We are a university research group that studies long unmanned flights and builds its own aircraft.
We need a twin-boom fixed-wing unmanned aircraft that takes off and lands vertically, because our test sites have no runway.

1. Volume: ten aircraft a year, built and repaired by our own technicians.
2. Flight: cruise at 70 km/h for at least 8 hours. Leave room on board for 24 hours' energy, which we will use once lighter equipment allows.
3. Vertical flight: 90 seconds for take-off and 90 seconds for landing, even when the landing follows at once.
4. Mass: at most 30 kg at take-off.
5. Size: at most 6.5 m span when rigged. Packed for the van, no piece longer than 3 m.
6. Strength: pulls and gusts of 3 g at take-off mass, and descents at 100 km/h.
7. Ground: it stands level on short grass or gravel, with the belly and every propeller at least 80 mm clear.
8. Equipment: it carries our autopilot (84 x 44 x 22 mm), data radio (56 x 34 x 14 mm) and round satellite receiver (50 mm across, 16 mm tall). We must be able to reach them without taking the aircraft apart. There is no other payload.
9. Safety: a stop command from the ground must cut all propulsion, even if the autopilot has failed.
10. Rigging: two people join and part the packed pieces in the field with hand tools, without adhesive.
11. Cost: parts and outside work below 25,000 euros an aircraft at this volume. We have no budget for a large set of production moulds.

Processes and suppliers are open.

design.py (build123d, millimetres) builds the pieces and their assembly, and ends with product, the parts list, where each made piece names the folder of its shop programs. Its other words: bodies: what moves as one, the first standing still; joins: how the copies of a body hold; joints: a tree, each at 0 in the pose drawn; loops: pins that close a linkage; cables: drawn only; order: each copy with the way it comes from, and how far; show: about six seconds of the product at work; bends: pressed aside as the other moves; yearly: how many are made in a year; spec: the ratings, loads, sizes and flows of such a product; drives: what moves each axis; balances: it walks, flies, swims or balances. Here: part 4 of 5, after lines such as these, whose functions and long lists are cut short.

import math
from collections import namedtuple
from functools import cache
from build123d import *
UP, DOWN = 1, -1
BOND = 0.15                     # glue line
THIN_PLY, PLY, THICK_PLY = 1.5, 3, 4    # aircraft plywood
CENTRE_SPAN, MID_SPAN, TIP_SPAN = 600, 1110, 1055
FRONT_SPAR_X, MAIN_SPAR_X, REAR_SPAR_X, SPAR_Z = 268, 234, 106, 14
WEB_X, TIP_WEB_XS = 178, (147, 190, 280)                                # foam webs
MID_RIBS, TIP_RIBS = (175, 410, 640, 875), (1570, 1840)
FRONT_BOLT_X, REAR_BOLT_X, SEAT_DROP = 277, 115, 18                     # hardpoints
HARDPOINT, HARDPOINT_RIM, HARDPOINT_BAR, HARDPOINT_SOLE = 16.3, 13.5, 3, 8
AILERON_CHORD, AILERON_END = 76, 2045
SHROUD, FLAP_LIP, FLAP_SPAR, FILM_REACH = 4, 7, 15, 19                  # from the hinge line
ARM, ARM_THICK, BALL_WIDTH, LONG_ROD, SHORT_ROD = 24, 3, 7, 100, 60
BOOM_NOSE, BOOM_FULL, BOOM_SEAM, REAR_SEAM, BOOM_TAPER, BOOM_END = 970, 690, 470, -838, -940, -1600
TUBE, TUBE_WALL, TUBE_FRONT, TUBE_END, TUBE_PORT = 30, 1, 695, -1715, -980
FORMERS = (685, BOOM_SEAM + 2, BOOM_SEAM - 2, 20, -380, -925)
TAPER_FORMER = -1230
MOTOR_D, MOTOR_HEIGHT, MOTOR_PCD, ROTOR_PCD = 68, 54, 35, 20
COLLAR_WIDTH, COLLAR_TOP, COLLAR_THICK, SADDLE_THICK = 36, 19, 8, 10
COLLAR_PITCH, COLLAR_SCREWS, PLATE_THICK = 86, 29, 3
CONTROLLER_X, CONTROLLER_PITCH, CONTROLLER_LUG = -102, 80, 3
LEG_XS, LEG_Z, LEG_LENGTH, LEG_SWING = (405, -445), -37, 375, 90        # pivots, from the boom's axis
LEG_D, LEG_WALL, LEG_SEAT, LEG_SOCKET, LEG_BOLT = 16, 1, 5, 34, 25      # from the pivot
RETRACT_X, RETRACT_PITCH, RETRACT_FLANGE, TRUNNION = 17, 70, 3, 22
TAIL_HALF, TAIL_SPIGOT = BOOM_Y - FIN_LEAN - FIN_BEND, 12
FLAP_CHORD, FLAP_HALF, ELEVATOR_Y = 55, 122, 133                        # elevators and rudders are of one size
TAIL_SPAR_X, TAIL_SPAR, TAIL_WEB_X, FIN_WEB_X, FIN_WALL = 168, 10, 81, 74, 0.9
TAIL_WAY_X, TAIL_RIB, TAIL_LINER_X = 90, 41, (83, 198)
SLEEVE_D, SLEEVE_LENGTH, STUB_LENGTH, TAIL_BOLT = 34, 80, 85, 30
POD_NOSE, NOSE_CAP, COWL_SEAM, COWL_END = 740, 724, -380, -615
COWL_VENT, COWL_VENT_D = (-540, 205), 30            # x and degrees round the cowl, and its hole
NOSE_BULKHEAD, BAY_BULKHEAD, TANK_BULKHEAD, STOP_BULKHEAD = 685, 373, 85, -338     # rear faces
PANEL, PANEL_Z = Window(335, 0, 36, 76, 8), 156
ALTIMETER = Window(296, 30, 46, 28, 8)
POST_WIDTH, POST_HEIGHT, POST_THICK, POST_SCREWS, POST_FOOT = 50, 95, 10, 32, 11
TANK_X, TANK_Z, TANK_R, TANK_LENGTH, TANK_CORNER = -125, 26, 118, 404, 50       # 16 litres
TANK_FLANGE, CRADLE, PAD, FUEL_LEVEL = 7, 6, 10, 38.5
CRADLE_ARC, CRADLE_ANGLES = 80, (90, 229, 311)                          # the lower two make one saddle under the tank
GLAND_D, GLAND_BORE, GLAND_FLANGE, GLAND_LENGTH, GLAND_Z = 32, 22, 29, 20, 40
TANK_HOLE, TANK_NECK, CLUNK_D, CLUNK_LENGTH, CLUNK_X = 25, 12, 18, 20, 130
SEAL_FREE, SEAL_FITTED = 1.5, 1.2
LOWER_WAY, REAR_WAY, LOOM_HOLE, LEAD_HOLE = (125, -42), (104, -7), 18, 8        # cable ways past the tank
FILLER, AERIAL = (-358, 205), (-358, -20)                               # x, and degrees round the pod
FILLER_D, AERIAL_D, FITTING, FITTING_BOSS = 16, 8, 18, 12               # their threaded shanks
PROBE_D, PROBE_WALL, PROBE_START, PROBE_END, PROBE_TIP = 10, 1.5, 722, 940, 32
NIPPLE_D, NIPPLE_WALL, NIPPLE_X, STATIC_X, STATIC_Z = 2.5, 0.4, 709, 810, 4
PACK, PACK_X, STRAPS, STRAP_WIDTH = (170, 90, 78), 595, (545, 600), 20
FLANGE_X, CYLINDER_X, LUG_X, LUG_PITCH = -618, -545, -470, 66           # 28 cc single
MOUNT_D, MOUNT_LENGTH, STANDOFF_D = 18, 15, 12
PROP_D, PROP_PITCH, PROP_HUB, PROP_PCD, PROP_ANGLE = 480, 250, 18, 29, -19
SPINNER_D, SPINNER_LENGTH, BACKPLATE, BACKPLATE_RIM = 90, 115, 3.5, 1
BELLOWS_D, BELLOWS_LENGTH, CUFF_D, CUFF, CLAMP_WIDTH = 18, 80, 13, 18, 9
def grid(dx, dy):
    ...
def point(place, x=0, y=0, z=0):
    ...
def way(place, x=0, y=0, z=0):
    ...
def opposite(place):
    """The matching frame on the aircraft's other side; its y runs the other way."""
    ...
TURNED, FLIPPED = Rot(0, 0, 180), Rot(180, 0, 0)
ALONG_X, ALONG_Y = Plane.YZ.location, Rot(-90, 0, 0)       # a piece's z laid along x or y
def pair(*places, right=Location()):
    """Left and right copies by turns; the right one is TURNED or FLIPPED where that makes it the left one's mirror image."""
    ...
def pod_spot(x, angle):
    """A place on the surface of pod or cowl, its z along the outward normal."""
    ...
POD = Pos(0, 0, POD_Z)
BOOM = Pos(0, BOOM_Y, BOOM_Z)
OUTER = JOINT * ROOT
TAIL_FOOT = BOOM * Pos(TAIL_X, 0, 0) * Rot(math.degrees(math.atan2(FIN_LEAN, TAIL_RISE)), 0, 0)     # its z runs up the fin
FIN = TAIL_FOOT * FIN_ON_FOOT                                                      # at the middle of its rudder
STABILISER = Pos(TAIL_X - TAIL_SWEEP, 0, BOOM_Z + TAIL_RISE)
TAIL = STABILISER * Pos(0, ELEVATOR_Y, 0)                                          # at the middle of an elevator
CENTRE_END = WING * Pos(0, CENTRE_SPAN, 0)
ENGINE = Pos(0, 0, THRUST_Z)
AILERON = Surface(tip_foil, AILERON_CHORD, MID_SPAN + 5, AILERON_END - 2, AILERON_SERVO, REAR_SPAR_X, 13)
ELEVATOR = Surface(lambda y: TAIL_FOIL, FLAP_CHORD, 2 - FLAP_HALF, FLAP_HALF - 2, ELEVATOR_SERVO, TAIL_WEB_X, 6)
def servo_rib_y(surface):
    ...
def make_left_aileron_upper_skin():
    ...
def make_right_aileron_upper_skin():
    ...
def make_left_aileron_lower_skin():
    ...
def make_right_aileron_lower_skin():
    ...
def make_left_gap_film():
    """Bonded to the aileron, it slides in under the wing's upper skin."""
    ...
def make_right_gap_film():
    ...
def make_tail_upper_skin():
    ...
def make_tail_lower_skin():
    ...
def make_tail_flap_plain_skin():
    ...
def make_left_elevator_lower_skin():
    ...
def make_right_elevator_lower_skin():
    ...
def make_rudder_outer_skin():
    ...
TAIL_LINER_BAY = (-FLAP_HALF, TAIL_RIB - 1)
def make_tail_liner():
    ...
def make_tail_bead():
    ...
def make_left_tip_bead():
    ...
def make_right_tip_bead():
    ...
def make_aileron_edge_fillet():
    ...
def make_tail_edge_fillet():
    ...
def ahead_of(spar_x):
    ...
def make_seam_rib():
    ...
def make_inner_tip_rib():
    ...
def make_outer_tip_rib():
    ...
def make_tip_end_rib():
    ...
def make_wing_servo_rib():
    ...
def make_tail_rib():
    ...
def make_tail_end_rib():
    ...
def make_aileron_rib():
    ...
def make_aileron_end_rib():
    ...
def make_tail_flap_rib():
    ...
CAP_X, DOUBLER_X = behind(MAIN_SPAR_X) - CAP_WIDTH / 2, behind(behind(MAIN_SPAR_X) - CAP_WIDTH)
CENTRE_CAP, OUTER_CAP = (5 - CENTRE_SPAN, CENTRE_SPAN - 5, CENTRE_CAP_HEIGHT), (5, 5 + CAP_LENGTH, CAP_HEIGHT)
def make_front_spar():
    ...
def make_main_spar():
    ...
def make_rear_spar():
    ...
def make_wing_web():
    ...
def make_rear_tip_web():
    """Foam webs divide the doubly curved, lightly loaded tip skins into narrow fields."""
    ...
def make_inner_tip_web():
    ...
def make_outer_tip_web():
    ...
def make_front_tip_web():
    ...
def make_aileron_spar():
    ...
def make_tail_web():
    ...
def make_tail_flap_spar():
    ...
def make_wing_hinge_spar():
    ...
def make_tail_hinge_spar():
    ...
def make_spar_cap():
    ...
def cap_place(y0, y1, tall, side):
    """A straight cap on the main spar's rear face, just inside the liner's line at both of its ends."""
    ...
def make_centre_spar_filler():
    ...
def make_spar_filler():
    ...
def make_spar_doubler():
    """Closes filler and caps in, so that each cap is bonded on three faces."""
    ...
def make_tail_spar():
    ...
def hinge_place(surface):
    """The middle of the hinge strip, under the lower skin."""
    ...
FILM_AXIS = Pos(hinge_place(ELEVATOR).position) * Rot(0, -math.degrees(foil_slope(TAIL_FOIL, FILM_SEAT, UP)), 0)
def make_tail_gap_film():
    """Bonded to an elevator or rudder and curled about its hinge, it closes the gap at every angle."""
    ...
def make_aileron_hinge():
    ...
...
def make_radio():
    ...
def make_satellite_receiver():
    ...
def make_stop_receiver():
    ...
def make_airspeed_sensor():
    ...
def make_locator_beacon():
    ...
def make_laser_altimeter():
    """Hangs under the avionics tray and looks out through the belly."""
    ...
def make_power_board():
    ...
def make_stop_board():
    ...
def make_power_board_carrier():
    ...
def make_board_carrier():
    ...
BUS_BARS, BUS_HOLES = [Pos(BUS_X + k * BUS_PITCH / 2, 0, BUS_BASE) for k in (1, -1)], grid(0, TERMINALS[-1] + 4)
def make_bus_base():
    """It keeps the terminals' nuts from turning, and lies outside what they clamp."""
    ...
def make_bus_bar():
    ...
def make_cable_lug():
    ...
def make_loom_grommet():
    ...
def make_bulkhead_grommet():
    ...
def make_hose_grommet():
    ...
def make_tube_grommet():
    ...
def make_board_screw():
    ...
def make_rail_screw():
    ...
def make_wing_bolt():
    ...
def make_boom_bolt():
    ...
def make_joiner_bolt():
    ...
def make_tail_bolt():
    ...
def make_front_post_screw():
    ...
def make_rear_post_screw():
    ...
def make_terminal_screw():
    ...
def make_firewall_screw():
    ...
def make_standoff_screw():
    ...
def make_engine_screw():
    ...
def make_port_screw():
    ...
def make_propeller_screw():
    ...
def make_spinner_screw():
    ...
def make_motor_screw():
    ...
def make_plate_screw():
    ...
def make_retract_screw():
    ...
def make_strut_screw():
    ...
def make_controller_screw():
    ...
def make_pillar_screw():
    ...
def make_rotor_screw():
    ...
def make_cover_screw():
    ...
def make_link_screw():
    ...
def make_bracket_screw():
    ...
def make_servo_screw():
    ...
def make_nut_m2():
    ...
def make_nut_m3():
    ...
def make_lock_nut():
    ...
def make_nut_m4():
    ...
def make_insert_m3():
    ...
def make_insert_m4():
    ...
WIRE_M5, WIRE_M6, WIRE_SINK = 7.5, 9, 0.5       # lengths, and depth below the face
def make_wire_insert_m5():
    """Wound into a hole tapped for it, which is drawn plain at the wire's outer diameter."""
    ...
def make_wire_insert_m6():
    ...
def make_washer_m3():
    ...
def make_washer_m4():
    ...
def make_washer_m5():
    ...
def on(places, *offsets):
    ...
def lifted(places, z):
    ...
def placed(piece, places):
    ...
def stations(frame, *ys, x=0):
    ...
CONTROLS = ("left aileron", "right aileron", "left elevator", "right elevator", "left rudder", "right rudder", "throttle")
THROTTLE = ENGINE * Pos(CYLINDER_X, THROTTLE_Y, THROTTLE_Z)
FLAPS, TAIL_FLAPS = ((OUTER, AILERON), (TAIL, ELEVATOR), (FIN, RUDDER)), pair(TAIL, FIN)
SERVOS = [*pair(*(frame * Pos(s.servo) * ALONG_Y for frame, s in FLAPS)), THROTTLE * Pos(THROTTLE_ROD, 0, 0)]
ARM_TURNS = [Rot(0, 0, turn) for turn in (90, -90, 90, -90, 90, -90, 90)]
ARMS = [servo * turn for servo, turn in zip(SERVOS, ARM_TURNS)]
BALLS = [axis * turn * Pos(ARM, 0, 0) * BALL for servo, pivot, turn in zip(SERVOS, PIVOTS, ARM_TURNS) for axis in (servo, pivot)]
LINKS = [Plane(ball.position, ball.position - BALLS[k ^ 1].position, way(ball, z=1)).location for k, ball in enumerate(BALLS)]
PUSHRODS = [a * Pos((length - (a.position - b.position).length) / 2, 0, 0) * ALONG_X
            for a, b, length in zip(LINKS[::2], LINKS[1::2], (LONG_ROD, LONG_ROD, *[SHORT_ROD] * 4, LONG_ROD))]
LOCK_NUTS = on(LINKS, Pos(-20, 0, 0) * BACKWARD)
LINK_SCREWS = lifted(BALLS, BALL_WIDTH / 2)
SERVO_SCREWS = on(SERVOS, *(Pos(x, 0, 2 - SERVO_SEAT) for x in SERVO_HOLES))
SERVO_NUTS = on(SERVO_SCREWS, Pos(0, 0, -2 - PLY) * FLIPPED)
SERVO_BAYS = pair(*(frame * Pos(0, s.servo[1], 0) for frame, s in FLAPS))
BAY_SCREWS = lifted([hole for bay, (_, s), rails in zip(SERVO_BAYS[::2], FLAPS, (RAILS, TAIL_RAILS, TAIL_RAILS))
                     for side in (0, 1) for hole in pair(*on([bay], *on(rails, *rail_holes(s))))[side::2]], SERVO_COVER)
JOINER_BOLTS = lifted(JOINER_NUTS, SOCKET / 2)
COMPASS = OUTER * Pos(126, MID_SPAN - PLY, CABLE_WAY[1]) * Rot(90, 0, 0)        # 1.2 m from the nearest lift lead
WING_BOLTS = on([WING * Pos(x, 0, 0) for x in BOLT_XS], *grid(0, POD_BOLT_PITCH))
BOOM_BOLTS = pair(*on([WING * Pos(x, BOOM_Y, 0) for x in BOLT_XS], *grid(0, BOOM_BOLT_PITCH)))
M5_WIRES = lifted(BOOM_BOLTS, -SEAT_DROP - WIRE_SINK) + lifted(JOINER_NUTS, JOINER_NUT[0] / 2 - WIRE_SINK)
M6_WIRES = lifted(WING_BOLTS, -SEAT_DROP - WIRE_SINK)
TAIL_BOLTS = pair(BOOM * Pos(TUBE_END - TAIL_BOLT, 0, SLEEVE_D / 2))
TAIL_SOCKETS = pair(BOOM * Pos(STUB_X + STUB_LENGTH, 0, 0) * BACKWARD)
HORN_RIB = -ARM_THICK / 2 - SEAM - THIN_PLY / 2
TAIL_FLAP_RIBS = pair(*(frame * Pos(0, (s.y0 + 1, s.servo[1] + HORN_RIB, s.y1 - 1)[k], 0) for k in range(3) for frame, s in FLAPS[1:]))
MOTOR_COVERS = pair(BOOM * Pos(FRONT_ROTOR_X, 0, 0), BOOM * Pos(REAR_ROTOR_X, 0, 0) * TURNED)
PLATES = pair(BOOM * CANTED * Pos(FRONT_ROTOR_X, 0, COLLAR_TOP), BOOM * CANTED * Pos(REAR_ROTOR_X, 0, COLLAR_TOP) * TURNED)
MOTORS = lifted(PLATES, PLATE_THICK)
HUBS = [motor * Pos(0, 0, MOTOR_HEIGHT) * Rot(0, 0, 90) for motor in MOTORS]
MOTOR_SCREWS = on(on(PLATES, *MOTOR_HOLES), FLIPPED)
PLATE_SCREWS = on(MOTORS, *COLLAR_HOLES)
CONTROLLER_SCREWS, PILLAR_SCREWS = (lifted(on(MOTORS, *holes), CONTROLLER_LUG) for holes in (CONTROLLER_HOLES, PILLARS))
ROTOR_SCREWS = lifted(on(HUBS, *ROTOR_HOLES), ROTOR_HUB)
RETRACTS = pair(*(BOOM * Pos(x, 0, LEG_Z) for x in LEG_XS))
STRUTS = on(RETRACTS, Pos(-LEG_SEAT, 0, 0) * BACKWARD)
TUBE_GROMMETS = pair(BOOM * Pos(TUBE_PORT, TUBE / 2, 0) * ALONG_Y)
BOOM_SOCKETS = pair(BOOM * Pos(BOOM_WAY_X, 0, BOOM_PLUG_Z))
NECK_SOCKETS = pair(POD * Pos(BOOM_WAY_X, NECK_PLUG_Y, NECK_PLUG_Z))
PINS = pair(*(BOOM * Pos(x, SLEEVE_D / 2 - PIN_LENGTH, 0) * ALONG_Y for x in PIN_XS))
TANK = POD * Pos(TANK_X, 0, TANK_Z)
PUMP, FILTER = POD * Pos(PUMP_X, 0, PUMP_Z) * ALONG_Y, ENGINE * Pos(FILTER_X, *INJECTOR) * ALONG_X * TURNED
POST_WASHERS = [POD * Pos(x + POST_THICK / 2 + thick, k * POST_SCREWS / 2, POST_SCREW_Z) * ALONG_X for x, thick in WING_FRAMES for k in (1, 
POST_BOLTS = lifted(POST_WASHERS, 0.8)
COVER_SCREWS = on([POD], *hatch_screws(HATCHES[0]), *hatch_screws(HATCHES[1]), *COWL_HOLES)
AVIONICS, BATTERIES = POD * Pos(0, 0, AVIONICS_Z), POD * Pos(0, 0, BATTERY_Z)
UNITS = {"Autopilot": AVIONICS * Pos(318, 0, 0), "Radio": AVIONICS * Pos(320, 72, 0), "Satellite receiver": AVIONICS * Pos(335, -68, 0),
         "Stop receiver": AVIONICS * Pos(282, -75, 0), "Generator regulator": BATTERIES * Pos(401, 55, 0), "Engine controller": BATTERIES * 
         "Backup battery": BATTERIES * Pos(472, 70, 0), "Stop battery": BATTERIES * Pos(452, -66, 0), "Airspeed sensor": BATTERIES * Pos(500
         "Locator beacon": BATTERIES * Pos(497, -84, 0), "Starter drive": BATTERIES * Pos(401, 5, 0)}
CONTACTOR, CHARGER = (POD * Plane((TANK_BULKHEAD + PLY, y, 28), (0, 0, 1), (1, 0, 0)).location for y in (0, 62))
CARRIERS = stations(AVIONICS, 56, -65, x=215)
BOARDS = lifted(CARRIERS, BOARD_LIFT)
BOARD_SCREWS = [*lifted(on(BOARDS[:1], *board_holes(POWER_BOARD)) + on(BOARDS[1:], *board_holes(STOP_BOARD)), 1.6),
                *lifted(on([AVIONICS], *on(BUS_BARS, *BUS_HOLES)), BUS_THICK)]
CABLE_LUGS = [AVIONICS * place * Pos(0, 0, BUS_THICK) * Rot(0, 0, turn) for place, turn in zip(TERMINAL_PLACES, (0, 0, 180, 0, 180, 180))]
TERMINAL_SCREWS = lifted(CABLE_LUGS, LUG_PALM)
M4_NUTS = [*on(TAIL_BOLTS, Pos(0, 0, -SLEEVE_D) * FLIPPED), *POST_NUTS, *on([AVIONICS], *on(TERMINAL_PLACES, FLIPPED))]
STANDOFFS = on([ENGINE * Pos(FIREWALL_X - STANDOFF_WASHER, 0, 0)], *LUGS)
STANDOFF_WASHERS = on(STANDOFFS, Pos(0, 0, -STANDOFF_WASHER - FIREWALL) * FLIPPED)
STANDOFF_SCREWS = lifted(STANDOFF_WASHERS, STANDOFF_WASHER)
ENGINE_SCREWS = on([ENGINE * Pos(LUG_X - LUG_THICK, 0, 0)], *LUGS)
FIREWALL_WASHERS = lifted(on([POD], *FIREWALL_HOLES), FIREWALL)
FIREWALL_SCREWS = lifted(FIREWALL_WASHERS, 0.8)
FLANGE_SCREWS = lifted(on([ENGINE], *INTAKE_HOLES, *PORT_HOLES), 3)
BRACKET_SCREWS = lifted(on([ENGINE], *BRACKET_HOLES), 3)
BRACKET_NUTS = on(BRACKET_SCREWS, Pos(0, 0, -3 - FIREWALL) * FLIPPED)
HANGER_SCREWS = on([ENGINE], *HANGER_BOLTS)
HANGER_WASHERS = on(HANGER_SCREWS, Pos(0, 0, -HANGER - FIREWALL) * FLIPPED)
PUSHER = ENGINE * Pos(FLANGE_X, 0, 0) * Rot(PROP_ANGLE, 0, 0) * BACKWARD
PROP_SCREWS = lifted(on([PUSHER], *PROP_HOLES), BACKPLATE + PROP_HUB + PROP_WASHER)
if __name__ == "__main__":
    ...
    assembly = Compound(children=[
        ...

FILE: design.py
        OUTER * make_left_tip_bead(),  # Left tip bead
        opposite(OUTER) * make_right_tip_bead(),  # Right tip bead
        *placed(make_wing_web(), pair(OUTER * Pos(WEB_X, 0, 0), right=TURNED)),  # Wing web
        *placed(make_rear_tip_web(), pair(OUTER * Pos(TIP_WEB_XS[0], 0, 0), right=TURNED)),  # Rear tip web
        *placed(make_inner_tip_web(), pair(OUTER * Pos(TIP_WEB_XS[1], 0, 0), right=TURNED)),  # Inner tip web
        *placed(make_outer_tip_web(), pair(OUTER * Pos(TIP_WEB_XS[1], 0, 0), right=TURNED)),  # Outer tip web
        *placed(make_front_tip_web(), pair(OUTER * Pos(TIP_WEB_XS[2], 0, 0), right=TURNED)),  # Front tip web
        *placed(make_wing_hinge_spar(), pair(OUTER * Pos(0, (AILERON.y0 + AILERON.y1) / 2, 0))),  # Wing hinge spar
        COMPASS * make_compass(),  # Compass
        *placed(make_front_spar(), pair(OUTER * Pos(FRONT_SPAR_X, 0, 0), right=TURNED)),  # Front spar
        *placed(make_main_spar(), pair(OUTER * Pos(MAIN_SPAR_X, 0, 0), right=TURNED)),  # Main spar
        *placed(make_rear_spar(), pair(OUTER * Pos(REAR_SPAR_X, 0, 0), right=TURNED)),  # Rear spar
        *placed(make_spar_cap(), pair(*(OUTER * cap_place(*OUTER_CAP, side) for side in (DOWN, UP)))),  # Spar cap
        *placed(make_centre_spar_filler(), pair(CENTRE_END * Pos(CAP_X, 0, 0) * TURNED, right=TURNED)),  # Centre spar filler
        *placed(make_spar_filler(), pair(OUTER * Pos(CAP_X, 0, 0), right=TURNED)),  # Spar filler
        *placed(make_spar_doubler(), pair(CENTRE_END * Pos(DOUBLER_X, 0, 0) * TURNED, OUTER * Pos(DOUBLER_X, 0, 0), right=TURNED)),  # Spar doubler
        *placed(make_seam_rib(), pair(OUTER * Pos(0, MID_SPAN, 0))),  # Seam rib
        *placed(make_wing_servo_rib(), pair(OUTER * Pos(0, servo_rib_y(AILERON), 0))),  # Wing servo rib
        *placed(make_inner_tip_rib(), pair(OUTER * Pos(0, TIP_RIBS[0], 0))),  # Inner tip rib
        *placed(make_outer_tip_rib(), pair(OUTER * Pos(0, TIP_RIBS[1], 0))),  # Outer tip rib
        *placed(make_tip_end_rib(), pair(OUTER * Pos(0, ahead_of(AILERON_END), 0))),  # Tip end rib
        *placed(make_wing_servo_cover(), SERVO_BAYS[:2]),  # Wing servo cover
        *placed(make_wing_cover_rail(), on(SERVO_BAYS[:2], *RAILS)),  # Wing cover rail
        OUTER * make_left_aileron_upper_skin(),  # Left aileron upper skin
        opposite(OUTER) * make_right_aileron_upper_skin(),  # Right aileron upper skin
        OUTER * make_left_aileron_lower_skin(),  # Left aileron lower skin
        opposite(OUTER) * make_right_aileron_lower_skin(),  # Right aileron lower skin
        OUTER * make_left_gap_film(),  # Left gap film
        opposite(OUTER) * make_right_gap_film(),  # Right gap film
        *placed(make_aileron_spar(), pair(OUTER * Pos(AILERON_CHORD - FLAP_SPAR, 0, 0), right=TURNED)),  # Aileron spar
        *placed(make_aileron_rib(), pair(*stations(OUTER, AILERON.y0 + 1, AILERON.servo[1] + HORN_RIB))),  # Aileron rib
        *placed(make_aileron_end_rib(), pair(OUTER * Pos(0, AILERON.y1 - 1, 0))),  # Aileron end rib
        *placed(make_aileron_horn(), SERVO_BAYS[:2]),  # Aileron horn
        *placed(make_aileron_hinge(), pair(OUTER * hinge_place(AILERON))),  # Aileron hinge
        *placed(make_aileron_edge_fillet(), pair(OUTER * Pos(0, (AILERON.y0 + AILERON.y1) / 2, 0))),  # Aileron edge fillet
        STABILISER * make_tail_upper_skin(),  # Tail upper skin
        STABILISER * make_tail_lower_skin(),  # Tail lower skin
        *placed(make_tail_liner(), on(pair(TAIL * Pos(0, sum(TAIL_LINER_BAY) / 2, 0)), FLIPPED, Location())),  # Tail liner
        STABILISER * Pos(TAIL_SPAR_X, -TAIL_HALF, 0) * ALONG_Y * make_tail_spar(),  # Tail spar
        *placed(make_tail_web(), pair(TAIL * Pos(TAIL_WEB_X, 0, 0))),  # Tail web
        *placed(make_tail_hinge_spar(), pair(TAIL)),  # Tail hinge spar
        STABILISER * make_tail_bead(),  # Tail bead
        *placed(make_tail_rib(), pair(TAIL * Pos(0, TAIL_RIB, 0))),  # Tail rib
        *placed(make_tail_end_rib(), pair(*stations(TAIL, -ahead_of(FLAP_HALF), ahead_of(FLAP_HALF)))),  # Tail end rib
        *placed(make_left_tail_servo_cover(), SERVO_BAYS[2::2]),  # Left tail servo cover
        *placed(make_right_tail_servo_cover(), SERVO_BAYS[3::2]),  # Right tail servo cover
        *placed(make_tail_cover_rail(), pair(*on([SERVO_BAYS[2]], *TAIL_RAILS))),  # Tail cover rail
        *placed(make_tail_flap_plain_skin(), TAIL_FLAPS),  # Tail flap plain skin
        TAIL * make_left_elevator_lower_skin(),  # Left elevator lower skin
        opposite(TAIL) * make_right_elevator_lower_skin(),  # Right elevator lower skin
        *placed(make_rudder_outer_skin(), pair(FIN)),  # Rudder outer skin
        *placed(make_tail_gap_film(), on(TAIL_FLAPS, FILM_AXIS)),  # Tail gap film
        *placed(make_tail_flap_spar(), on(TAIL_FLAPS, Pos(FLAP_CHORD - FLAP_SPAR, 0, 0))),  # Tail flap spar
        *placed(make_tail_flap_rib(), TAIL_FLAP_RIBS),  # Tail flap rib
        *placed(make_tail_edge_fillet(), TAIL_FLAPS),  # Tail edge fillet
        *placed(make_tail_flap_horn(), SERVO_BAYS[2:]),  # Tail flap horn
        *placed(make_tail_flap_hinge(), on(TAIL_FLAPS, hinge_place(ELEVATOR))),  # Tail flap hinge
        TAIL_FOOT * make_left_fin(),  # Left fin
        opposite(TAIL_FOOT) * make_right_fin(),  # Right fin
        *placed(make_tail_stub(), pair(BOOM * Pos(STUB_X, 0, 0) * ALONG_X)),  # Tail stub
        *placed(make_stub_plug(), pair(BOOM * Pos(TUBE_END - TAIL_BOLT, 0, 0) * ALONG_X)),  # Stub plug
        *placed(make_tail_sleeve(), pair(BOOM * Pos(TUBE_END, 0, 0) * ALONG_X)),  # Tail sleeve
        *placed(make_tail_socket(), TAIL_SOCKETS),  # Tail socket
        *placed(make_tail_plug(), TAIL_SOCKETS),  # Tail plug
        *placed(make_servo(), SERVOS),  # Servo
        *placed(make_servo_output(), ARMS),  # Servo output
        *placed(make_ball_link(), LINKS),  # Ball link
        *placed(make_link_ball(), BALLS),  # Link ball
        *placed(make_long_pushrod(), [PUSHRODS[k] for k in (0, 1, -1)]),  # Long pushrod
        *placed(make_short_pushrod(), PUSHRODS[2:-1]),  # Short pushrod
        *placed(make_boom_upper_shell(), pair(BOOM)),  # Boom upper shell
        *placed(make_boom_lower_shell(), pair(BOOM)),  # Boom lower shell
        *placed(make_boom_nose_upper_shell(), pair(BOOM)),  # Boom nose upper shell
        *placed(make_boom_nose_lower_shell(), pair(BOOM)),  # Boom nose lower shell
        *placed(make_boom_tail_upper_shell(), pair(BOOM)),  # Boom tail upper shell
        *placed(make_boom_tail_lower_shell(), pair(BOOM)),  # Boom tail lower shell
        *placed(make_boom_seam_strip(), on(pair(BOOM), Location(), FLIPPED)),  # Boom seam strip
        *placed(make_boom_tube(), pair(BOOM * Pos(TUBE_END, 0, 0) * ALONG_X)),  # Boom tube
        *placed(make_tube_grommet(), TUBE_GROMMETS),  # Tube grommet
        *placed(make_boom_former(), pair(*(BOOM * Pos(x, 0, 0) for x in FORMERS))),  # Boom former
        *placed(make_taper_former(), pair(BOOM * Pos(TAPER_FORMER, 0, 0))),  # Taper former
        *placed(make_seam_former(), pair(BOOM * Pos(REAR_SEAM, 0, 0))),  # Seam former
        *placed(make_clocking_pin(), PINS),  # Clocking pin
        *placed(make_boom_saddle(), pair(*(BOOM * Pos(x, 0, 0) * ALONG_X for x in POST_XS), right=FLIPPED)),  # Boom saddle
        *placed(make_pylon(), pair(BOOM)),  # Pylon
        *placed(make_boom_socket(), BOOM_SOCKETS),  # Boom socket
        *placed(make_boom_plug(), BOOM_SOCKETS),  # Boom plug
        *placed(make_motor_collar(), pair(*(BOOM * CANTED * Pos(x, 0, 0) * ALONG_X for x in COLLAR_XS), right=FLIPPED)),  # Motor collar
        *placed(make_motor_plate(), PLATES),  # Motor plate
        *placed(make_lift_motor_stator(), MOTORS),  # Lift motor stator
        *placed(make_lift_motor_bell(), MOTORS),  # Lift motor bell
        *placed(make_lift_controller(), on(MOTORS, Pos(CONTROLLER_X, 0, 0))),  # Lift controller
        *placed(make_motor_cover(), MOTOR_COVERS[::3]),  # Motor cover
        *placed(make_mirrored_motor_cover(), MOTOR_COVERS[1:3]),  # Mirrored motor cover
        *placed(make_clockwise_rotor(), [HUBS[0], HUBS[3]]),  # Clockwise rotor
        *placed(make_anticlockwise_rotor(), [HUBS[1], HUBS[2]]),  # Anticlockwise rotor
        *placed(make_leg_collar(), pair(*(BOOM * Pos(x, 0, 0) * TURNED * FLIPPED * ALONG_X for x in LEG_COLLAR_XS), right=FLIPPED)),  # Leg collar
        *placed(make_retract(), RETRACTS),  # Retract
        *placed(make_retract_trunnion(), RETRACTS),  # Retract trunnion
        *placed(make_leg_strut(), STRUTS),  # Leg strut
        *placed(make_leg_foot(), lifted(STRUTS, STRUT_LENGTH)),  # Leg foot
        *placed(make_leg_door(), RETRACTS),  # Leg door
        *placed(make_retract_cover(), lifted(RETRACTS, -LEG_Z)),  # Retract cover
        POD * make_pod_upper_shell(),  # Pod upper shell
        POD * make_pod_lower_shell(),  # Pod lower shell
        *placed(make_pod_seam_strip(), [POD, POD * FLIPPED]),  # Pod seam strip
        POD * make_harness_conduit(),  # Harness conduit
        POD * make_battery_hatch(),  # Battery hatch
        POD * make_avionics_hatch(),  # Avionics hatch
        POD * make_battery_hatch_frame(),  # Battery hatch frame
        POD * make_avionics_hatch_frame(),  # Avionics hatch frame
        POD * make_switch_panel(),  # Switch panel
        POD * Pos(PANEL.x, SWITCH_Y, PANEL_Z) * make_ignition_switch(),  # Ignition switch
        POD * Pos(ARMING.x, ARMING.y, PANEL_Z) * make_arming_socket(),  # Arming socket
        POD * Pos(ARMING.x, ARMING.y, PANEL_Z) * make_arming_plug(),  # Arming plug
        POD * make_nose_cap(),  # Nose cap
        POD * Pos(PROBE_START, 0, 0) * ALONG_X * make_probe_tube(),  # Probe tube
        POD * Pos(PROBE_END - PROBE_TIP, 0, 0) * ALONG_X * make_pitot_head(),  # Pitot head
        POD * Pos(NIPPLE_X, 0, 0) * ALONG_X * make_pitot_pipe(),  # Pitot pipe
        POD * Pos(NIPPLE_X, 0, STATIC_Z) * ALONG_X * make_static_pipe(),  # Static pipe
        POD * make_nose_bulkhead(),  # Nose bulkhead
        POD * make_bay_bulkhead(),  # Bay bulkhead
        POD * make_tank_bulkhead(),  # Tank bulkhead
        *placed(make_bulkhead_grommet(), pair(POD * Pos(TANK_BULKHEAD + PLY, *LOWER_WAY) * ALONG_X)),  # Bulkhead grommet
        POD * make_front_wing_frame(),  # Front wing frame
        POD * make_rear_wing_frame(),  # Rear wing frame
        POD * make_stop_bulkhead(),  # Stop bulkhead
        *placed(make_wing_post(), [POD * Pos(x, 0, POST_TOP) * ALONG_X for x in POST_XS]),  # Wing post
        POD * make_wing_seat(),  # Wing seat
        *placed(make_neck_socket(), NECK_SOCKETS),  # Neck socket
        *placed(make_neck_plug(), NECK_SOCKETS),  # Neck plug
        AVIONICS * make_avionics_tray(),  # Avionics tray
        BATTERIES * make_battery_tray(),  # Battery tray
        TANK * make_tank_top(),  # Tank top
        TANK * FLIPPED * make_tank_bottom(),  # Tank bottom
        TANK * GLAND * make_tank_neck(),  # Tank neck
        TANK * GLAND * make_tank_gland(),  # Tank gland
        TANK * CLUNK * make_fuel_clunk(),  # Fuel clunk
        TANK * GLAND * Pos(0, 0, TANK_NECK - (SEAL_FREE - SEAL_FITTED) / 2) * make_gland_seal(),  # Gland seal
        TANK * GLAND * make_gland_nut(),  # Gland nut
        TANK * make_petrol(),  # Petrol
        *placed(make_tank_cradle(), [POD * Pos(x + (POST_THICK + t) / 2, 0, TANK_Z) * ALONG_X * Rot(0, 0, a) for x, t in WING_FRAMES for a in CRADLE_ANGLES]),  # Tank cradle
        *placed(make_tank_pad(), [TANK * turn * Pos(TANK_BULKHEAD - TANK_X - PAD, 0, -28) * ALONG_X for turn in (Location(), TURNED)]),  # Tank pad
        PUMP * make_pump_holder(),  # Pump holder
        PUMP * make_fuel_pump(),  # Fuel pump
        PUMP * make_pump_tie(),  # Pump tie
        FILTER * make_fuel_filter(),  # Fuel filter
        FILTER * make_filter_tie(),  # Filter tie
        POD * pod_spot(*FILLER) * make_fuelling_valve(),  # Fuelling valve
        POD * pod_spot(*AERIAL) * make_aerial(),  # Aerial
        POD * pod_spot(*FILLER) * Pos(0, 0, -FITTING_BOSS) * FLIPPED * make_valve_nut(),  # Valve nut
        POD * pod_spot(*AERIAL) * Pos(0, 0, -FITTING_BOSS) * FLIPPED * make_aerial_nut(),  # Aerial nut
        POD * make_rear_frame(),  # Rear frame
        POD * make_firewall(),  # Firewall
        POD * make_firewall_facing(),  # Firewall facing
        *placed(make_loom_grommet(), pair(POD * Pos(COWL_SEAM, *REAR_WAY) * ALONG_X)),  # Loom grommet
        ENGINE * Pos(COWL_SEAM, *INJECTOR) * ALONG_X * make_hose_grommet(),  # Hose grommet

        *placed(make_engine_standoff(), STANDOFFS),  # Engine standoff
        *placed(make_rubber_mount(), lifted(STANDOFFS, STANDOFF_LENGTH)),  # Rubber mount
        ENGINE * make_engine(),  # Engine
        PUSHER * make_crankshaft(),  # Crankshaft
        ENGINE * make_throttle_body(),  # Throttle body
        THROTTLE * ARM_TURNS[-1] * make_throttle_butterfly(),  # Throttle butterfly
        ENGINE * Pos(CYLINDER_X, 61, 0) * ALONG_Y * make_air_filter(),  # Air filter
        ENGINE * make_throttle_bracket(),  # Throttle bracket
        ENGINE * make_silencer(),  # Silencer
        ENGINE * make_silencer_wrap(),  # Silencer wrap
        ENGINE * BELLOWS * make_exhaust_bellows(),  # Exhaust bellows
        *placed(make_exhaust_clamp(), lifted(on([ENGINE], BELLOWS, TAILPIPE), CUFF / 2)),  # Exhaust clamp
        ENGINE * TAILPIPE * make_tailpipe(),  # Tailpipe
        ENGINE * PIPE_BRACKET * make_tailpipe_bracket(),  # Tailpipe bracket
        POD * make_cowl(),  # Cowl
        POD * pod_spot(*COWL_VENT) * make_cowl_vent(),  # Cowl vent
        POD * Pos(0, 0, DUCT_ROOF + BOND) * make_cylinder_hood(),  # Cylinder hood
        POD * Pos(0, 0, DUCT_FLOOR - BOND) * FLIPPED * make_cylinder_tray(),  # Cylinder tray
        PUSHER * make_spinner_backplate(),  # Spinner backplate
        PUSHER * Pos(0, 0, BACKPLATE + PROP_HUB) * FLIPPED * make_propeller(),  # Propeller
        PUSHER * Pos(0, 0, BACKPLATE + PROP_HUB) * make_propeller_washer(),  # Propeller washer
        PUSHER * make_spinner(),  # Spinner
        BATTERIES * Pos(PACK_X, 0, 0) * make_lift_battery(),  # Lift battery
        *placed(make_battery_plug(), on([BATTERIES * Pos(PACK_X, 0, 0)], *PACK_PINS)),  # Battery plug
        *placed(make_battery_strap(), [BATTERIES * Pos(x, 0, 0) for x in STRAPS]),  # Battery strap
        UNITS["Backup battery"] * make_backup_battery(),  # Backup battery
        UNITS["Stop battery"] * make_stop_battery(),  # Stop battery
        UNITS["Generator regulator"] * make_generator_regulator(),  # Generator regulator
        UNITS["Starter drive"] * make_starter_drive(),  # Starter drive
        UNITS["Engine controller"] * make_engine_controller(),  # Engine controller
        UNITS["Autopilot"] * make_autopilot(),  # Autopilot
        UNITS["Radio"] * make_radio(),  # Radio
        UNITS["Satellite receiver"] * make_satellite_receiver(),  # Satellite receiver
        UNITS["Stop receiver"] * make_stop_receiver(),  # Stop receiver
        UNITS["Airspeed sensor"] * make_airspeed_sensor(),  # Airspeed sensor
        UNITS["Locator beacon"] * make_locator_beacon(),  # Locator beacon
        AVIONICS * Pos(ALTIMETER.x, ALTIMETER.y, -PLY) * make_laser_altimeter(),  # Laser altimeter
        CONTACTOR * make_lift_contactor(),  # Lift contactor
        CHARGER * make_lift_charger(),  # Lift charger
        CARRIERS[0] * make_power_board_carrier(),  # Power board carrier
        CARRIERS[1] * make_board_carrier(),  # Board carrier
        BOARDS[0] * make_power_board(),  # Power board
        BOARDS[1] * make_stop_board(),  # Stop board
        AVIONICS * make_bus_base(),  # Bus base
        *placed(make_bus_bar(), on([AVIONICS], *BUS_BARS)),  # Bus bar
        *placed(make_cable_lug(), CABLE_LUGS),  # Cable lug
        *placed(make_wing_bolt(), lifted(WING_BOLTS, HARDPOINT_SOLE - SEAT_DROP)),  # Wing bolt
        *placed(make_boom_bolt(), lifted(BOOM_BOLTS, HARDPOINT_SOLE - SEAT_DROP)),  # Boom bolt
        *placed(make_joiner_bolt(), JOINER_BOLTS),  # Joiner bolt
        *placed(make_tail_bolt(), TAIL_BOLTS),  # Tail bolt
        *placed(make_front_post_screw(), POST_BOLTS[:2]),  # Front post screw
        *placed(make_rear_post_screw(), POST_BOLTS[2:]),  # Rear post screw
        *placed(make_washer_m4(), POST_WASHERS + FIREWALL_WASHERS),  # Washer M4
        *placed(make_terminal_screw(), TERMINAL_SCREWS),  # Terminal screw
        *placed(make_firewall_screw(), FIREWALL_SCREWS),  # Firewall screw
        *placed(make_standoff_screw(), STANDOFF_SCREWS),  # Standoff screw
        *placed(make_washer_m5(), STANDOFF_WASHERS + lifted(STANDOFFS, -STANDOFF_WASHER)),  # Washer M5
        *placed(make_engine_screw(), ENGINE_SCREWS),  # Engine screw
        *placed(make_port_screw(), FLANGE_SCREWS),  # Port screw
        *placed(make_propeller_screw(), PROP_SCREWS),  # Propeller screw
        PUSHER * Pos(0, 0, SPINNER_SEAT) * make_spinner_screw(),  # Spinner screw
        *placed(make_motor_screw(), MOTOR_SCREWS),  # Motor screw
        *placed(make_plate_screw(), PLATE_SCREWS),  # Plate screw
        *placed(make_retract_screw(), on(RETRACTS, *RETRACT_HOLES)),  # Retract screw
        *placed(make_strut_screw(), lifted(on(RETRACTS, STRUT_HOLE), STRUT_SEAT)),  # Strut screw
        *placed(make_controller_screw(), CONTROLLER_SCREWS),  # Controller screw
        *placed(make_pillar_screw(), PILLAR_SCREWS),  # Pillar screw
        *placed(make_rotor_screw(), ROTOR_SCREWS),  # Rotor screw
        *placed(make_cover_screw(), COVER_SCREWS),  # Cover screw
        *placed(make_link_screw(), LINK_SCREWS),  # Link screw
        *placed(make_bracket_screw(), BRACKET_SCREWS + HANGER_SCREWS),  # Bracket screw
        *placed(make_washer_m3(), HANGER_WASHERS),  # Washer M3
        *placed(make_servo_screw(), SERVO_SCREWS),  # Servo screw
        *placed(make_board_screw(), BOARD_SCREWS),  # Board screw
        *placed(make_rail_screw(), BAY_SCREWS),  # Rail screw
        *placed(make_nut_m2(), SERVO_NUTS),  # Nut M2
        *placed(make_nut_m3(), BRACKET_NUTS + lifted(HANGER_WASHERS, 0.5)),  # Nut M3
        *placed(make_lock_nut(), LOCK_NUTS),  # Lock nut
        *placed(make_nut_m4(), M4_NUTS),  # Nut M4
        *placed(make_insert_m3(), lifted(COVER_SCREWS[:8], -LINING - 0.2) + lifted(COVER_SCREWS[8:], -COWL_LAP - 0.2)),  # Insert M3
        *placed(make_insert_m4(), on([POD], *FIREWALL_HOLES)),  # Insert M4
        *placed(make_wire_insert_m5(), M5_WIRES),  # Wire insert M5
        *placed(make_wire_insert_m6(), M6_WIRES),  # Wire insert M6
    ])


# ---- Parts list ----

def made(material, finish, names, **more):
    return {name: {"folder": name.lower().replace(" ", "_"), "material": material, "finish": finish, **more} for name in names.split(", ")}


def unit(name, grams, finish, material, **more):
    return {"bought": name, "grams": grams, "finish": finish, "material": material, **more}


def tapped(d, places, z0, z1, male=False):
    pitch = {3: 0.5, 4: 0.7, 5: 0.8, 6: 1, AERIAL_D: 0.75, FILLER_D: 1, GLAND_D: 1.5}[d]
    return [{"male": male, "d": d, "pitch": pitch, "from": point(p, z=z0), "to": point(p, z=z1)} for p in places]


def top_holes(top, pitch):
    return on([Pos(0, top, 0)], *(p * ALONG_Y for p in grid(pitch, 0)))


BLACK, GLOSS, ALU, HERE = "#17171a plastic", "#17171a paint", "aluminium 6061-T6", [Location()]
ENGINE_UNIT = "28 cc fuel-injected two-stroke petrol motor 2 kW with starter-generator (3 N m cranking, 100 W charging), ball bearings, lip seals and crank sensor"
LIFT_MOTOR = "brushless outrunner motor 68 mm 210 rpm/V 44 V 55 A for 180 s, 106 A peak for 13.1 kgf, with two ball bearings and parking encoder"
SERVO_UNIT = "15 mm digital wing servo 7.4 V 1 A, 2.5 A stalled, 2 N m, steel gears 300:1, ball-raced sealed output"
RETRACT_UNIT = "electric retract actuator 7.4 V 0.4 A for 30 kg aircraft, 90 degrees in 2 s, gear motor with self-locking lead screw and end switches"
THROTTLE_UNIT, LINK_UNIT, GLAND_UNIT = "14 mm throttle body with injector", "ball link M3", "three-way tank gland with twin pipe and union nut"

pieces = {
    **made("ASA", BLACK, "Centre upper skin, Centre lower skin, Left wing upper skin, Right wing upper skin, Wing lower skin, "
           "Boom upper shell, Boom lower shell, Boom nose upper shell, Boom nose lower shell, Boom tail upper shell, Boom tail lower shell, "
           "Tail upper skin, Tail lower skin, Battery hatch, Avionics hatch, Boom seam strip"),
    # Skins without a liner are polycarbonate, which springs back from a knock
    **made("PC", BLACK, "Left tip upper skin, Right tip upper skin, Left tip lower skin, Right tip lower skin, Left aileron upper skin, "
           "Right aileron upper skin, Left aileron lower skin, Right aileron lower skin, "
           "Tail flap plain skin, Left elevator lower skin, Right elevator lower skin, Rudder outer skin"),
    **made("PET", BLACK, "Pod upper shell, Pod lower shell, Pod seam strip"),       # bears petrol at the filler, the vent and the drains
    **made("PET", BLACK, "Left gap film, Right gap film, Tail gap film", flexible=True),
    **made("fabric", "black fabric", "Aileron hinge, Tail flap hinge"),
    **made("HDPE", "white plastic", "Tank top, Tank bottom"),
    **made("foam", "dark grey foam", "Tank cradle, Tank pad"),
    **made("foam", "dark grey plastic", "Centre upper liner, Centre lower liner, Left upper liner, Right upper liner, Wing lower liner, Tail liner, "
           "Centre web, Wing web, Rear tip web, Inner tip web, Outer tip web, Front tip web"),
    **made("spruce", "spruce", "Wing hinge spar, Tail hinge spar"),
    **made("plywood", "plywood", "Centre front spar, Centre main spar, Centre rear spar, Front spar, Main spar, Rear spar, Wing rib, Root rib, "
           "Centre spar filler, Spar filler, Spar doubler, Hardpoint rib, Spar tie, "
           "Seam rib, Wing servo rib, Inner tip rib, Outer tip rib, Tip end rib, Aileron spar, Aileron rib, Aileron end rib, Tail web, "
           "Tail rib, Tail end rib, Tail flap spar, Tail flap rib, Boom former, Taper former, Seam former, "
           "Bay bulkhead, Tank bulkhead, Front wing frame, Rear wing frame, Stop bulkhead, Avionics tray, Battery tray, Firewall"),
    **made("PA12", BLACK, "Dihedral rib, Wing servo cover, Left tail servo cover, Right tail servo cover, Left fin, Right fin, Stub plug, Pylon, Leg door, Retract cover, "
           "Battery hatch frame, Avionics hatch frame, Switch panel, Nose cap, Nose bulkhead, Wing seat, Pump holder, Rear frame, Throttle bracket, "
           "Cowl, Spinner, Board carrier, Bus base, Wing cover rail, Tail cover rail, Motor cover, Mirrored motor cover, "
           "Power board carrier, Harness conduit"),
    **made(ALU, "aluminium", "Front pod hardpoint, Rear pod hardpoint, Front boom hardpoint, Rear boom hardpoint, Joiner socket, "
           "Tail stub, Tail sleeve, Pitot head, Spinner backplate, Propeller washer"),
    **made(ALU, "black anodised aluminium", "Probe tube"),
    **made("aluminium 7075-T6", "aluminium", "Joiner"),
    **made("aluminium 7075-T6", "black anodised aluminium", "Leg strut"),
    **made("brass C260", "brass", "Pitot pipe, Static pipe"),
    **made("stainless steel 304", "stainless steel", "Firewall facing, Tailpipe, Tailpipe bracket"),
    **made(ALU, "aluminium", "Joiner nut, Boom saddle, Wing post"),     # tapped for wire inserts
    **made(ALU, "aluminium", "Aileron horn", threads=tapped(3, [Plane.XZ.location * Pos(horn_eye(AILERON))], -ARM_THICK / 2, ARM_THICK / 2)),
    **made(ALU, "aluminium", "Tail flap horn", threads=tapped(3, [Plane.XZ.location * Pos(horn_eye(ELEVATOR))], -ARM_THICK / 2, ARM_THICK / 2)),
    **made(ALU, "aluminium", "Motor collar, Leg collar", threads=tapped(3, top_holes(COLLAR_TOP, COLLAR_SCREWS), 0, -COLLAR_TAP)),
    **made(ALU, "aluminium", "Engine standoff", threads=tapped(5, [Location(), Pos(0, 0, STANDOFF_LENGTH) * FLIPPED], 0, STANDOFF_TAP)),
    **made("aluminium 7075-T6", "aluminium", "Motor plate", threads=tapped(3, CONTROLLER_HOLES + PILLARS, PLATE_THICK, 0)),
    **made("aluminium 5052-H32", "aluminium", "Cylinder hood, Cylinder tray"),
    **made("copper", "copper", "Bus bar"),
    **made("FR4", "green plastic", "Power board, Stop board"),
    "Centre spar cap": unit("pultruded carbon strip 8 x 4 x 1190", 59, BLACK, "carbon fibre"),
    "Spar cap": unit("pultruded carbon strip 6 x 4 x 1700", 63, BLACK, "carbon fibre"),
    "Torque tube": unit("carbon tube 40 x 38 x 1034, wound at 45 degrees", 197, BLACK, "carbon fibre"),
    **{name: unit("black epoxy resin filled with microballoons", grams, BLACK, "resin")
       for name, grams in (("Centre bead", 19), ("Wing bead", 18), ("Left tip bead", 14), ("Right tip bead", 14), ("Tail bead", 6),
                           ("Centre edge fillet", 13), ("Wing edge fillet", 12), ("Aileron edge fillet", 10), ("Tail edge fillet", 2.5),
                           ("Front socket bedding", 6), ("Rear socket bedding", 7))},
    "Tail spar": unit("carbon tube 10 x 8 x 544", 24, BLACK, "carbon fibre"),
    "Boom tube": unit("roll-wrapped carbon tube 30 x 28 x 2410, cut and drilled to order", 340, BLACK, "carbon fibre"),
    "Engine": unit(ENGINE_UNIT, 1130, "aluminium", "aluminium", threads=tapped(4, INTAKE_HOLES + PORT_HOLES, 0, -9)),
    "Crankshaft": unit(ENGINE_UNIT, 260, "steel", "steel", threads=tapped(4, PROP_HOLES, 0, -10) + tapped(4, HERE, CRANK_END, CRANK_END - 14)),
    "Throttle body": unit(THROTTLE_UNIT, 60, "aluminium", "aluminium"),
    "Throttle butterfly": unit(THROTTLE_UNIT, 12, "brass", "brass", threads=tapped(3, [Pos(ARM, 0, 0)], ARM_THICK / 2, -ARM_THICK / 2)),
    "Air filter": unit("push-on foam air filter 18 mm", 8, "dark grey rubber", "rubber NBR"),
    "Silencer": unit("canister silencer 38 mm", 110, "aluminium", "aluminium"),
    "Silencer wrap": unit("glass-fibre exhaust insulation tape, 550 C, with stainless wire", 15, "white fabric", "glass fibre fabric"),
    "Exhaust bellows": unit("corrugated stainless exhaust bellows 12 x 80, wall 0.15, with slit cuffs, 600 C", 12, "stainless steel", "stainless steel 304", flexible=True),
    "Exhaust clamp": unit("stainless worm-drive hose clamp 10 to 16 mm", 8, "stainless steel", "stainless steel 304"),
    "Rubber mount": unit("rubber mount 18 x 15, M5 stud and M5 hole", 10, "black rubber", "rubber NBR",
                         threads=tapped(5, HERE, 0, -10, True) + tapped(5, HERE, MOUNT_LENGTH, MOUNT_LENGTH - 7)),
    "Washer M5": unit("large washer ISO 7093 M5, 5.3 x 15 x 1", 1.2, "zinc steel", "steel"),
    "Propeller": unit("carbon pusher propeller 19 x 10", 80, "light grey paint", "carbon fibre"),
    "Lift motor stator": unit(LIFT_MOTOR, 325, "dark grey paint", "aluminium", threads=tapped(4, MOTOR_HOLES, 0, 8)),
    "Lift motor bell": unit(LIFT_MOTOR, 200, GLOSS, "steel", threads=tapped(3, ROTOR_HOLES, MOTOR_HEIGHT, MOTOR_HEIGHT - 8)),
    "Lift controller": unit("brushless motor controller 12S 80 A, 120 A peak, potted IP55, with plug-in leads and propeller parking", 90, "dark grey paint", "aluminium"),
    "Clockwise rotor": unit("carbon lift propeller 22 x 7.3 clockwise", 55, GLOSS, "carbon fibre"),
    "Anticlockwise rotor": unit("carbon lift propeller 22 x 7.3 anticlockwise", 55, GLOSS, "carbon fibre"),
    "Servo": unit(SERVO_UNIT, 38, "dark grey paint", "aluminium"),
    "Servo output": unit(SERVO_UNIT, 4, "aluminium", "steel", threads=tapped(3, [Pos(ARM, 0, 0)], ARM_THICK / 2, -ARM_THICK / 2)),
    "Retract": unit(RETRACT_UNIT, 78, "black anodised aluminium", "aluminium"),
    "Retract trunnion": unit(RETRACT_UNIT, 36, "black anodised aluminium", "aluminium", threads=tapped(3, [STRUT_HOLE], 0.5 - LEG_D / 2, -TRUNNION / 2)),
    "Leg foot": unit("rubber buffer ferrule for 16 mm tube, 22 x 40", 13, "black rubber", "rubber NR"),
    "Cowl vent": unit("slotted dome vent for a 30 mm hole", 9, "aluminium", "aluminium"),
    "Ball link": unit(LINK_UNIT, 0.6, BLACK, "PA6", threads=tapped(3, [ALONG_X], -20, -8.5)),
    "Link ball": unit(LINK_UNIT, 1.2, "brass", "brass"),
    **{name: unit("keyed push-pull socket 7-pole 4 A", 4, BLACK, "PA6") for name in ("Wing socket", "Tail socket")},
    **{name: unit("keyed push-pull plug 7-pole 4 A", 4, "green plastic", "PA6") for name in ("Wing plug", "Tail plug")},
    "Boom socket": unit("keyed socket 2 x 150 A, 250 A peak, with 5 signal pins", 14, "yellow plastic", "PA6"),
    "Boom plug": unit("keyed plug 2 x 150 A, 250 A peak, with 5 signal pins", 16, "yellow plastic", "PA6"),
    "Neck socket": unit("keyed socket 2 x 150 A, 250 A peak, with 12 signal pins", 15, "yellow plastic", "PA6"),
    "Neck plug": unit("keyed plug 2 x 150 A, 250 A peak, with 12 signal pins", 17, "yellow plastic", "PA6"),
    "Arming socket": unit("anti-spark panel socket 150 A, 400 A peak", 14, "red plastic", "PA6"),
    "Arming plug": unit("anti-spark arming plug 150 A, 400 A peak, with 300 A fuse link", 16, "red plastic", "PA6"),
    "Ignition switch": {"bought": "SWITCH rocker"},
    "Tank neck": unit("spin-weld tank neck M32 x 1.5", 7, "white plastic", "HDPE", threads=tapped(GLAND_D, HERE, 2, TANK_NECK, True)),
    "Tank gland": unit(GLAND_UNIT, 24, "aluminium", "aluminium"),
    "Fuel clunk": unit("weighted felt clunk for 3 mm hose", 16, "brass", "brass"),
    "Gland seal": unit("flat seal FKM 29 x 22 x 1.5", 0.8, "black rubber", "rubber FKM"),
    "Gland nut": unit(GLAND_UNIT, 13, "aluminium", "aluminium", threads=tapped(GLAND_D, HERE, 4, GLAND_SEAT + 2)),
    "Petrol": unit("two-stroke petrol, 11.4 litres", 8420, "#d9a441 plastic", "liquid fuel"),
    "Fuel pump": unit("fuel pump 12 V 0.5 A with 3 bar pressure regulator", 70, "aluminium", "aluminium"),
    **{name: unit("releasable cable tie 4.8 mm", 1, BLACK, "PA6", flexible=True) for name in ("Pump tie", "Filter tie")},
    "Loom grommet": unit("grommet for an 18 mm hole in a 6 mm panel", 1.4, "black rubber", "rubber NBR"),
    "Bulkhead grommet": unit("grommet for an 18 mm hole in a 3 mm panel", 1.1, "black rubber", "rubber NBR"),
    "Hose grommet": unit("grommet for an 8 mm hole in a 6 mm panel", 0.6, "black rubber", "rubber NBR"),
    "Tube grommet": unit("grommet for an 8 mm hole in a 2 mm panel", 0.4, "black rubber", "rubber NBR"),
    "Fuel filter": unit("in-line fuel filter for 3 mm hose", 10, "aluminium", "aluminium"),
    "Fuelling valve": unit("self-sealing fuelling valve with cap", 30, "brass", "aluminium", threads=tapped(FILLER_D, HERE, 0, -FITTING, True)),
    "Valve nut": unit("panel nut M16 x 1", 1.6, "aluminium", "aluminium", threads=tapped(FILLER_D, HERE, 0, 4)),
    "Aerial": unit("stub aerial 2.4 GHz", 8, BLACK, "ABS", threads=tapped(AERIAL_D, HERE, 0, -FITTING, True)),
    "Aerial nut": unit("panel nut M8 x 0.75", 1.4, "brass", "brass", threads=tapped(AERIAL_D, HERE, 0, 3)),
    "Lift battery": unit("lithium battery 12S 44.4 V 8 Ah 400 A with protection, balancer and thermistor", 2590, "blue plastic", "lithium cells"),
    "Battery plug": unit("coded single-pole plug 8 mm 150 A, 400 A peak", 11, "red plastic", "PA6"),
    "Cable lug": unit("angled tubular cable lug M4", 4, "zinc steel", "copper"),
    "Battery strap": unit("hook-and-loop strap 20 mm", 8, "black fabric", "fabric"),
    "Backup battery": unit("lithium battery 4S 14.8 V 1.6 Ah 80 A with protection and thermistor", 175, "blue plastic", "lithium cells"),
    "Stop battery": unit("lithium battery 2S 7.4 V 0.6 Ah with protection and thermistor", 32, "blue plastic", "lithium cells"),
    "Generator regulator": unit("generator regulator and charger 16.4 V 6 A", 95, "aluminium", "aluminium"),
    "Starter drive": unit("brushless starter controller 10 to 60 V 80 A with a reverse-blocking supply switch and plug-in leads", 45, "aluminium", "aluminium"),
    "Engine controller": unit("engine controller 15 V 2 A for ignition, injector and pump", 105, "aluminium", "aluminium"),
    "Lift contactor": unit("solid-state contactor 60 V 400 A with isolated 5 V input, precharge, short-circuit trip and battery monitor", 100, "dark grey paint", "aluminium"),
    "Lift charger": unit("step-up charger 16 V to 50.4 V 0.6 A", 38, "aluminium", "aluminium"),
    "Compass": unit("three-axis compass 5 V", 5, BLACK, "ABS"),
    "Autopilot": unit("autopilot 5 V with inertial sensors, barometer and recorder", 80, "orange plastic", "ABS"),
    "Radio": unit("data radio 5 V 1 W", 45, "aluminium", "aluminium"),
    "Satellite receiver": unit("satellite receiver 5 V", 35, BLACK, "ABS"),
    "Stop receiver": unit("flight termination receiver 5 V", 6, BLACK, "ABS"),
    "Airspeed sensor": unit("airspeed sensor with barometer 5 V", 8, BLACK, "ABS"),
    "Locator beacon": unit("locator beacon, self-contained", 18, "orange plastic", "ABS"),
    "Laser altimeter": unit("laser altimeter 5 V", 40, "white plastic", "ABS"),
    "Wire insert M5": unit("self-locking wire insert M5 x 7.5", 0.5, "stainless steel", "stainless steel 304", threads=tapped(5, HERE, 0, -WIRE_M5)),
    "Wire insert M6": unit("self-locking wire insert M6 x 9", 0.7, "stainless steel", "stainless steel 304", threads=tapped(6, HERE, 0, -WIRE_M6)),
    # Screws that go into tapped metal are set with medium thread lock; those in wire inserts go in dry
    **{name: {"bought": standard} for name, standard in {
        "Wing bolt": "ISO4762 M6x20", "Boom bolt": "ISO4762 M5x20", "Joiner bolt": "ISO4762 M5x20", "Tail bolt": "ISO4762 M4x40",
        "Front post screw": "ISO4762 M4x25", "Rear post screw": "ISO4762 M4x20", "Pillar screw": "ISO7380 M3x6", "Rail screw": "TAPPING 2.2x6.5",
        "Terminal screw": "ISO4762 M4x10", "Firewall screw": "ISO4762 M4x12", "Standoff screw": "ISO4762 M5x20",
        "Engine screw": "ISO4762 M5x12", "Port screw": "ISO4762 M4x10", "Propeller screw": "ISO4762 M4x30",
        "Spinner screw": "ISO4762 M4x16", "Motor screw": "ISO7380 M4x8", "Plate screw": "ISO7380 M3x8", "Controller screw": "ISO7380 M3x6",
        "Rotor screw": "ISO7380 M3x16", "Cover screw": "ISO7380 M3x6", "Link screw": "ISO7380 M3x10", "Bracket screw": "ISO7380 M3x16",
        "Servo screw": "ISO4762 M2x8", "Board screw": "TAPPING 2.9x9.5", "Nut M2": "ISO10511 M2", "Nut M3": "ISO10511 M3", "Nut M4": "ISO10511 M4",
        "Lock nut": "ISO4032 M3", "Washer M3": "ISO7089 M3", "Washer M4": "ISO7089 M4", "Retract screw": "ISO7380 M3x8", "Strut screw": "ISO7380 M3x20",
        "Insert M3": "INSERT M3x4", "Insert M4": "INSERT M4x6", "Alignment dowel": "ISO2338 8x30", "Clocking pin": "ISO2338 2x6",
        "Long pushrod": "ROD M3x100", "Short pushrod": "ROD M3x60"}.items()},
}


# ---- Joins and order of assembly ----

X, Y, Z = Vector(1, 0, 0), Vector(0, 1, 0), Vector(0, 0, 1)
SIDES = ((1, "Left"), (2, "Right"))
PUSHROD_COPIES = ("Long pushrod-1", "Long pushrod-2", "Short pushrod-1", "Short pushrod-2", "Short pushrod-3", "Short pushrod-4", "Long pushrod-3")
ROTOR_COPIES = ("Clockwise rotor-1", "Anticlockwise rotor-1", "Anticlockwise rotor-2", "Clockwise rotor-2")
COVER_COPIES = ("Motor cover-1", "Mirrored motor cover-1", "Mirrored motor cover-2", "Motor cover-2")
joins, order, bodies = [], [], {"airframe": []}


def copies(names, *numbers):
    return [f"{name}-{n}" for name in names.split(", ") for n in numbers or (1,)]


def batch(n, size):
    """The numbers of the n-th set of that size."""
    return range((n - 1) * size + 1, n * size + 1)


def join(these, those, how="glue"):
    joins.extend([a, b, how] for a in these for b in those)


def plug_in(name, n):
    join(copies(name + " plug", n), copies(name + " socket", n), "press")       # sprung contacts and a latch, undone by hand


def close_seam(halves):
    join(halves[:1], halves[1:])        # epoxy seals the edges; the beads, fillets and lap strips behind them carry the load


def put(these, direction=None, travel=80):
    return {"put": these, "from": direction, "travel": travel} if direction else {"put": these}


def pour(these):
    return {"put": these, "in_place": "poured"}


def drive_in(name, places, numbers=None, travel=25):
    return [put(copies(name, n), way(places[n - 1], z=1), travel) for n in numbers or batch(1, len(places))]


def group(name, *group_steps):
    order.append({"group": name, "steps": group_steps})
    return ["@" + name]


def fit_servo(n, seat, direction=None):
    axis = way(SERVOS[n - 1], z=1)
    return group(CONTROLS[n - 1] + " servo", put(seat), put(copies("Servo, Servo output", n), direction or axis, 40),
                 put(copies("Servo screw", *batch(n, 2)), axis, 20), put(copies("Nut M2", *batch(n, 2)), -axis, 30))


def fit_pushrod(n):
    name, (a, b) = CONTROLS[n - 1], batch(n, 2)
    bodies[name + " servo"] = copies("Servo output", n) + copies("Link ball, Link screw", a)
    bodies[name + " pushrod"] = [PUSHROD_COPIES[n - 1], *copies("Ball link, Lock nut", a, b)]
    bodies[name] += copies("Link ball, Link screw", b)
    pushrod = group(name + " pushrod", put([PUSHROD_COPIES[n - 1]]),
                    *(put(copies(these, k), way(LINKS[k - 1], x=1), 18) for k in (a, b) for these in ("Lock nut", "Ball link, Link ball")))
    return put(pushrod, way(SERVOS[n - 1], z=1), 5), put(copies("Link screw", a, b), way(SERVOS[n - 1], z=1), 12)


def build_flap(n, frame, upper, lower, film, web, ribs, edge, lever_horn, hinge):
    down = way(frame, z=-1)
    bodies[CONTROLS[n - 1]] = upper + lower + film + web + ribs + edge + lever_horn + hinge
    join(web + ribs + edge, upper + lower)
    close_seam(upper + lower)
    join(film, upper)
    join(lever_horn, ribs[1:2])
    join(hinge, lower)
    flap = group(CONTROLS[n - 1], put(upper), *(put(these, down, 50) for these in (film, web, ribs)), pour(edge),
                 *(put(these, down, 50) for these in (lower, lever_horn, hinge)))
    return put(flap, way(frame, -1, 0, -0.3), 120)


def build_socket(n, front, main):
    socket, beds = copies("Joiner socket", n), copies("Front socket bedding, Rear socket bedding", n)
    join(beds[:1], socket + front)
    join(beds[1:], socket + main)
    return group(f"joiner socket {n}", put(socket), pour(beds))


def build_rear_hardpoint(n, block_copy, rear, torque_tube):
    ribs = copies("Hardpoint rib", *batch(n, 2))
    join(ribs, [block_copy] + rear + torque_tube)
    return group(f"rear hardpoint {n}", put([block_copy]), put(ribs[:1], Y, 20), put(ribs[1:], -Y, 20))
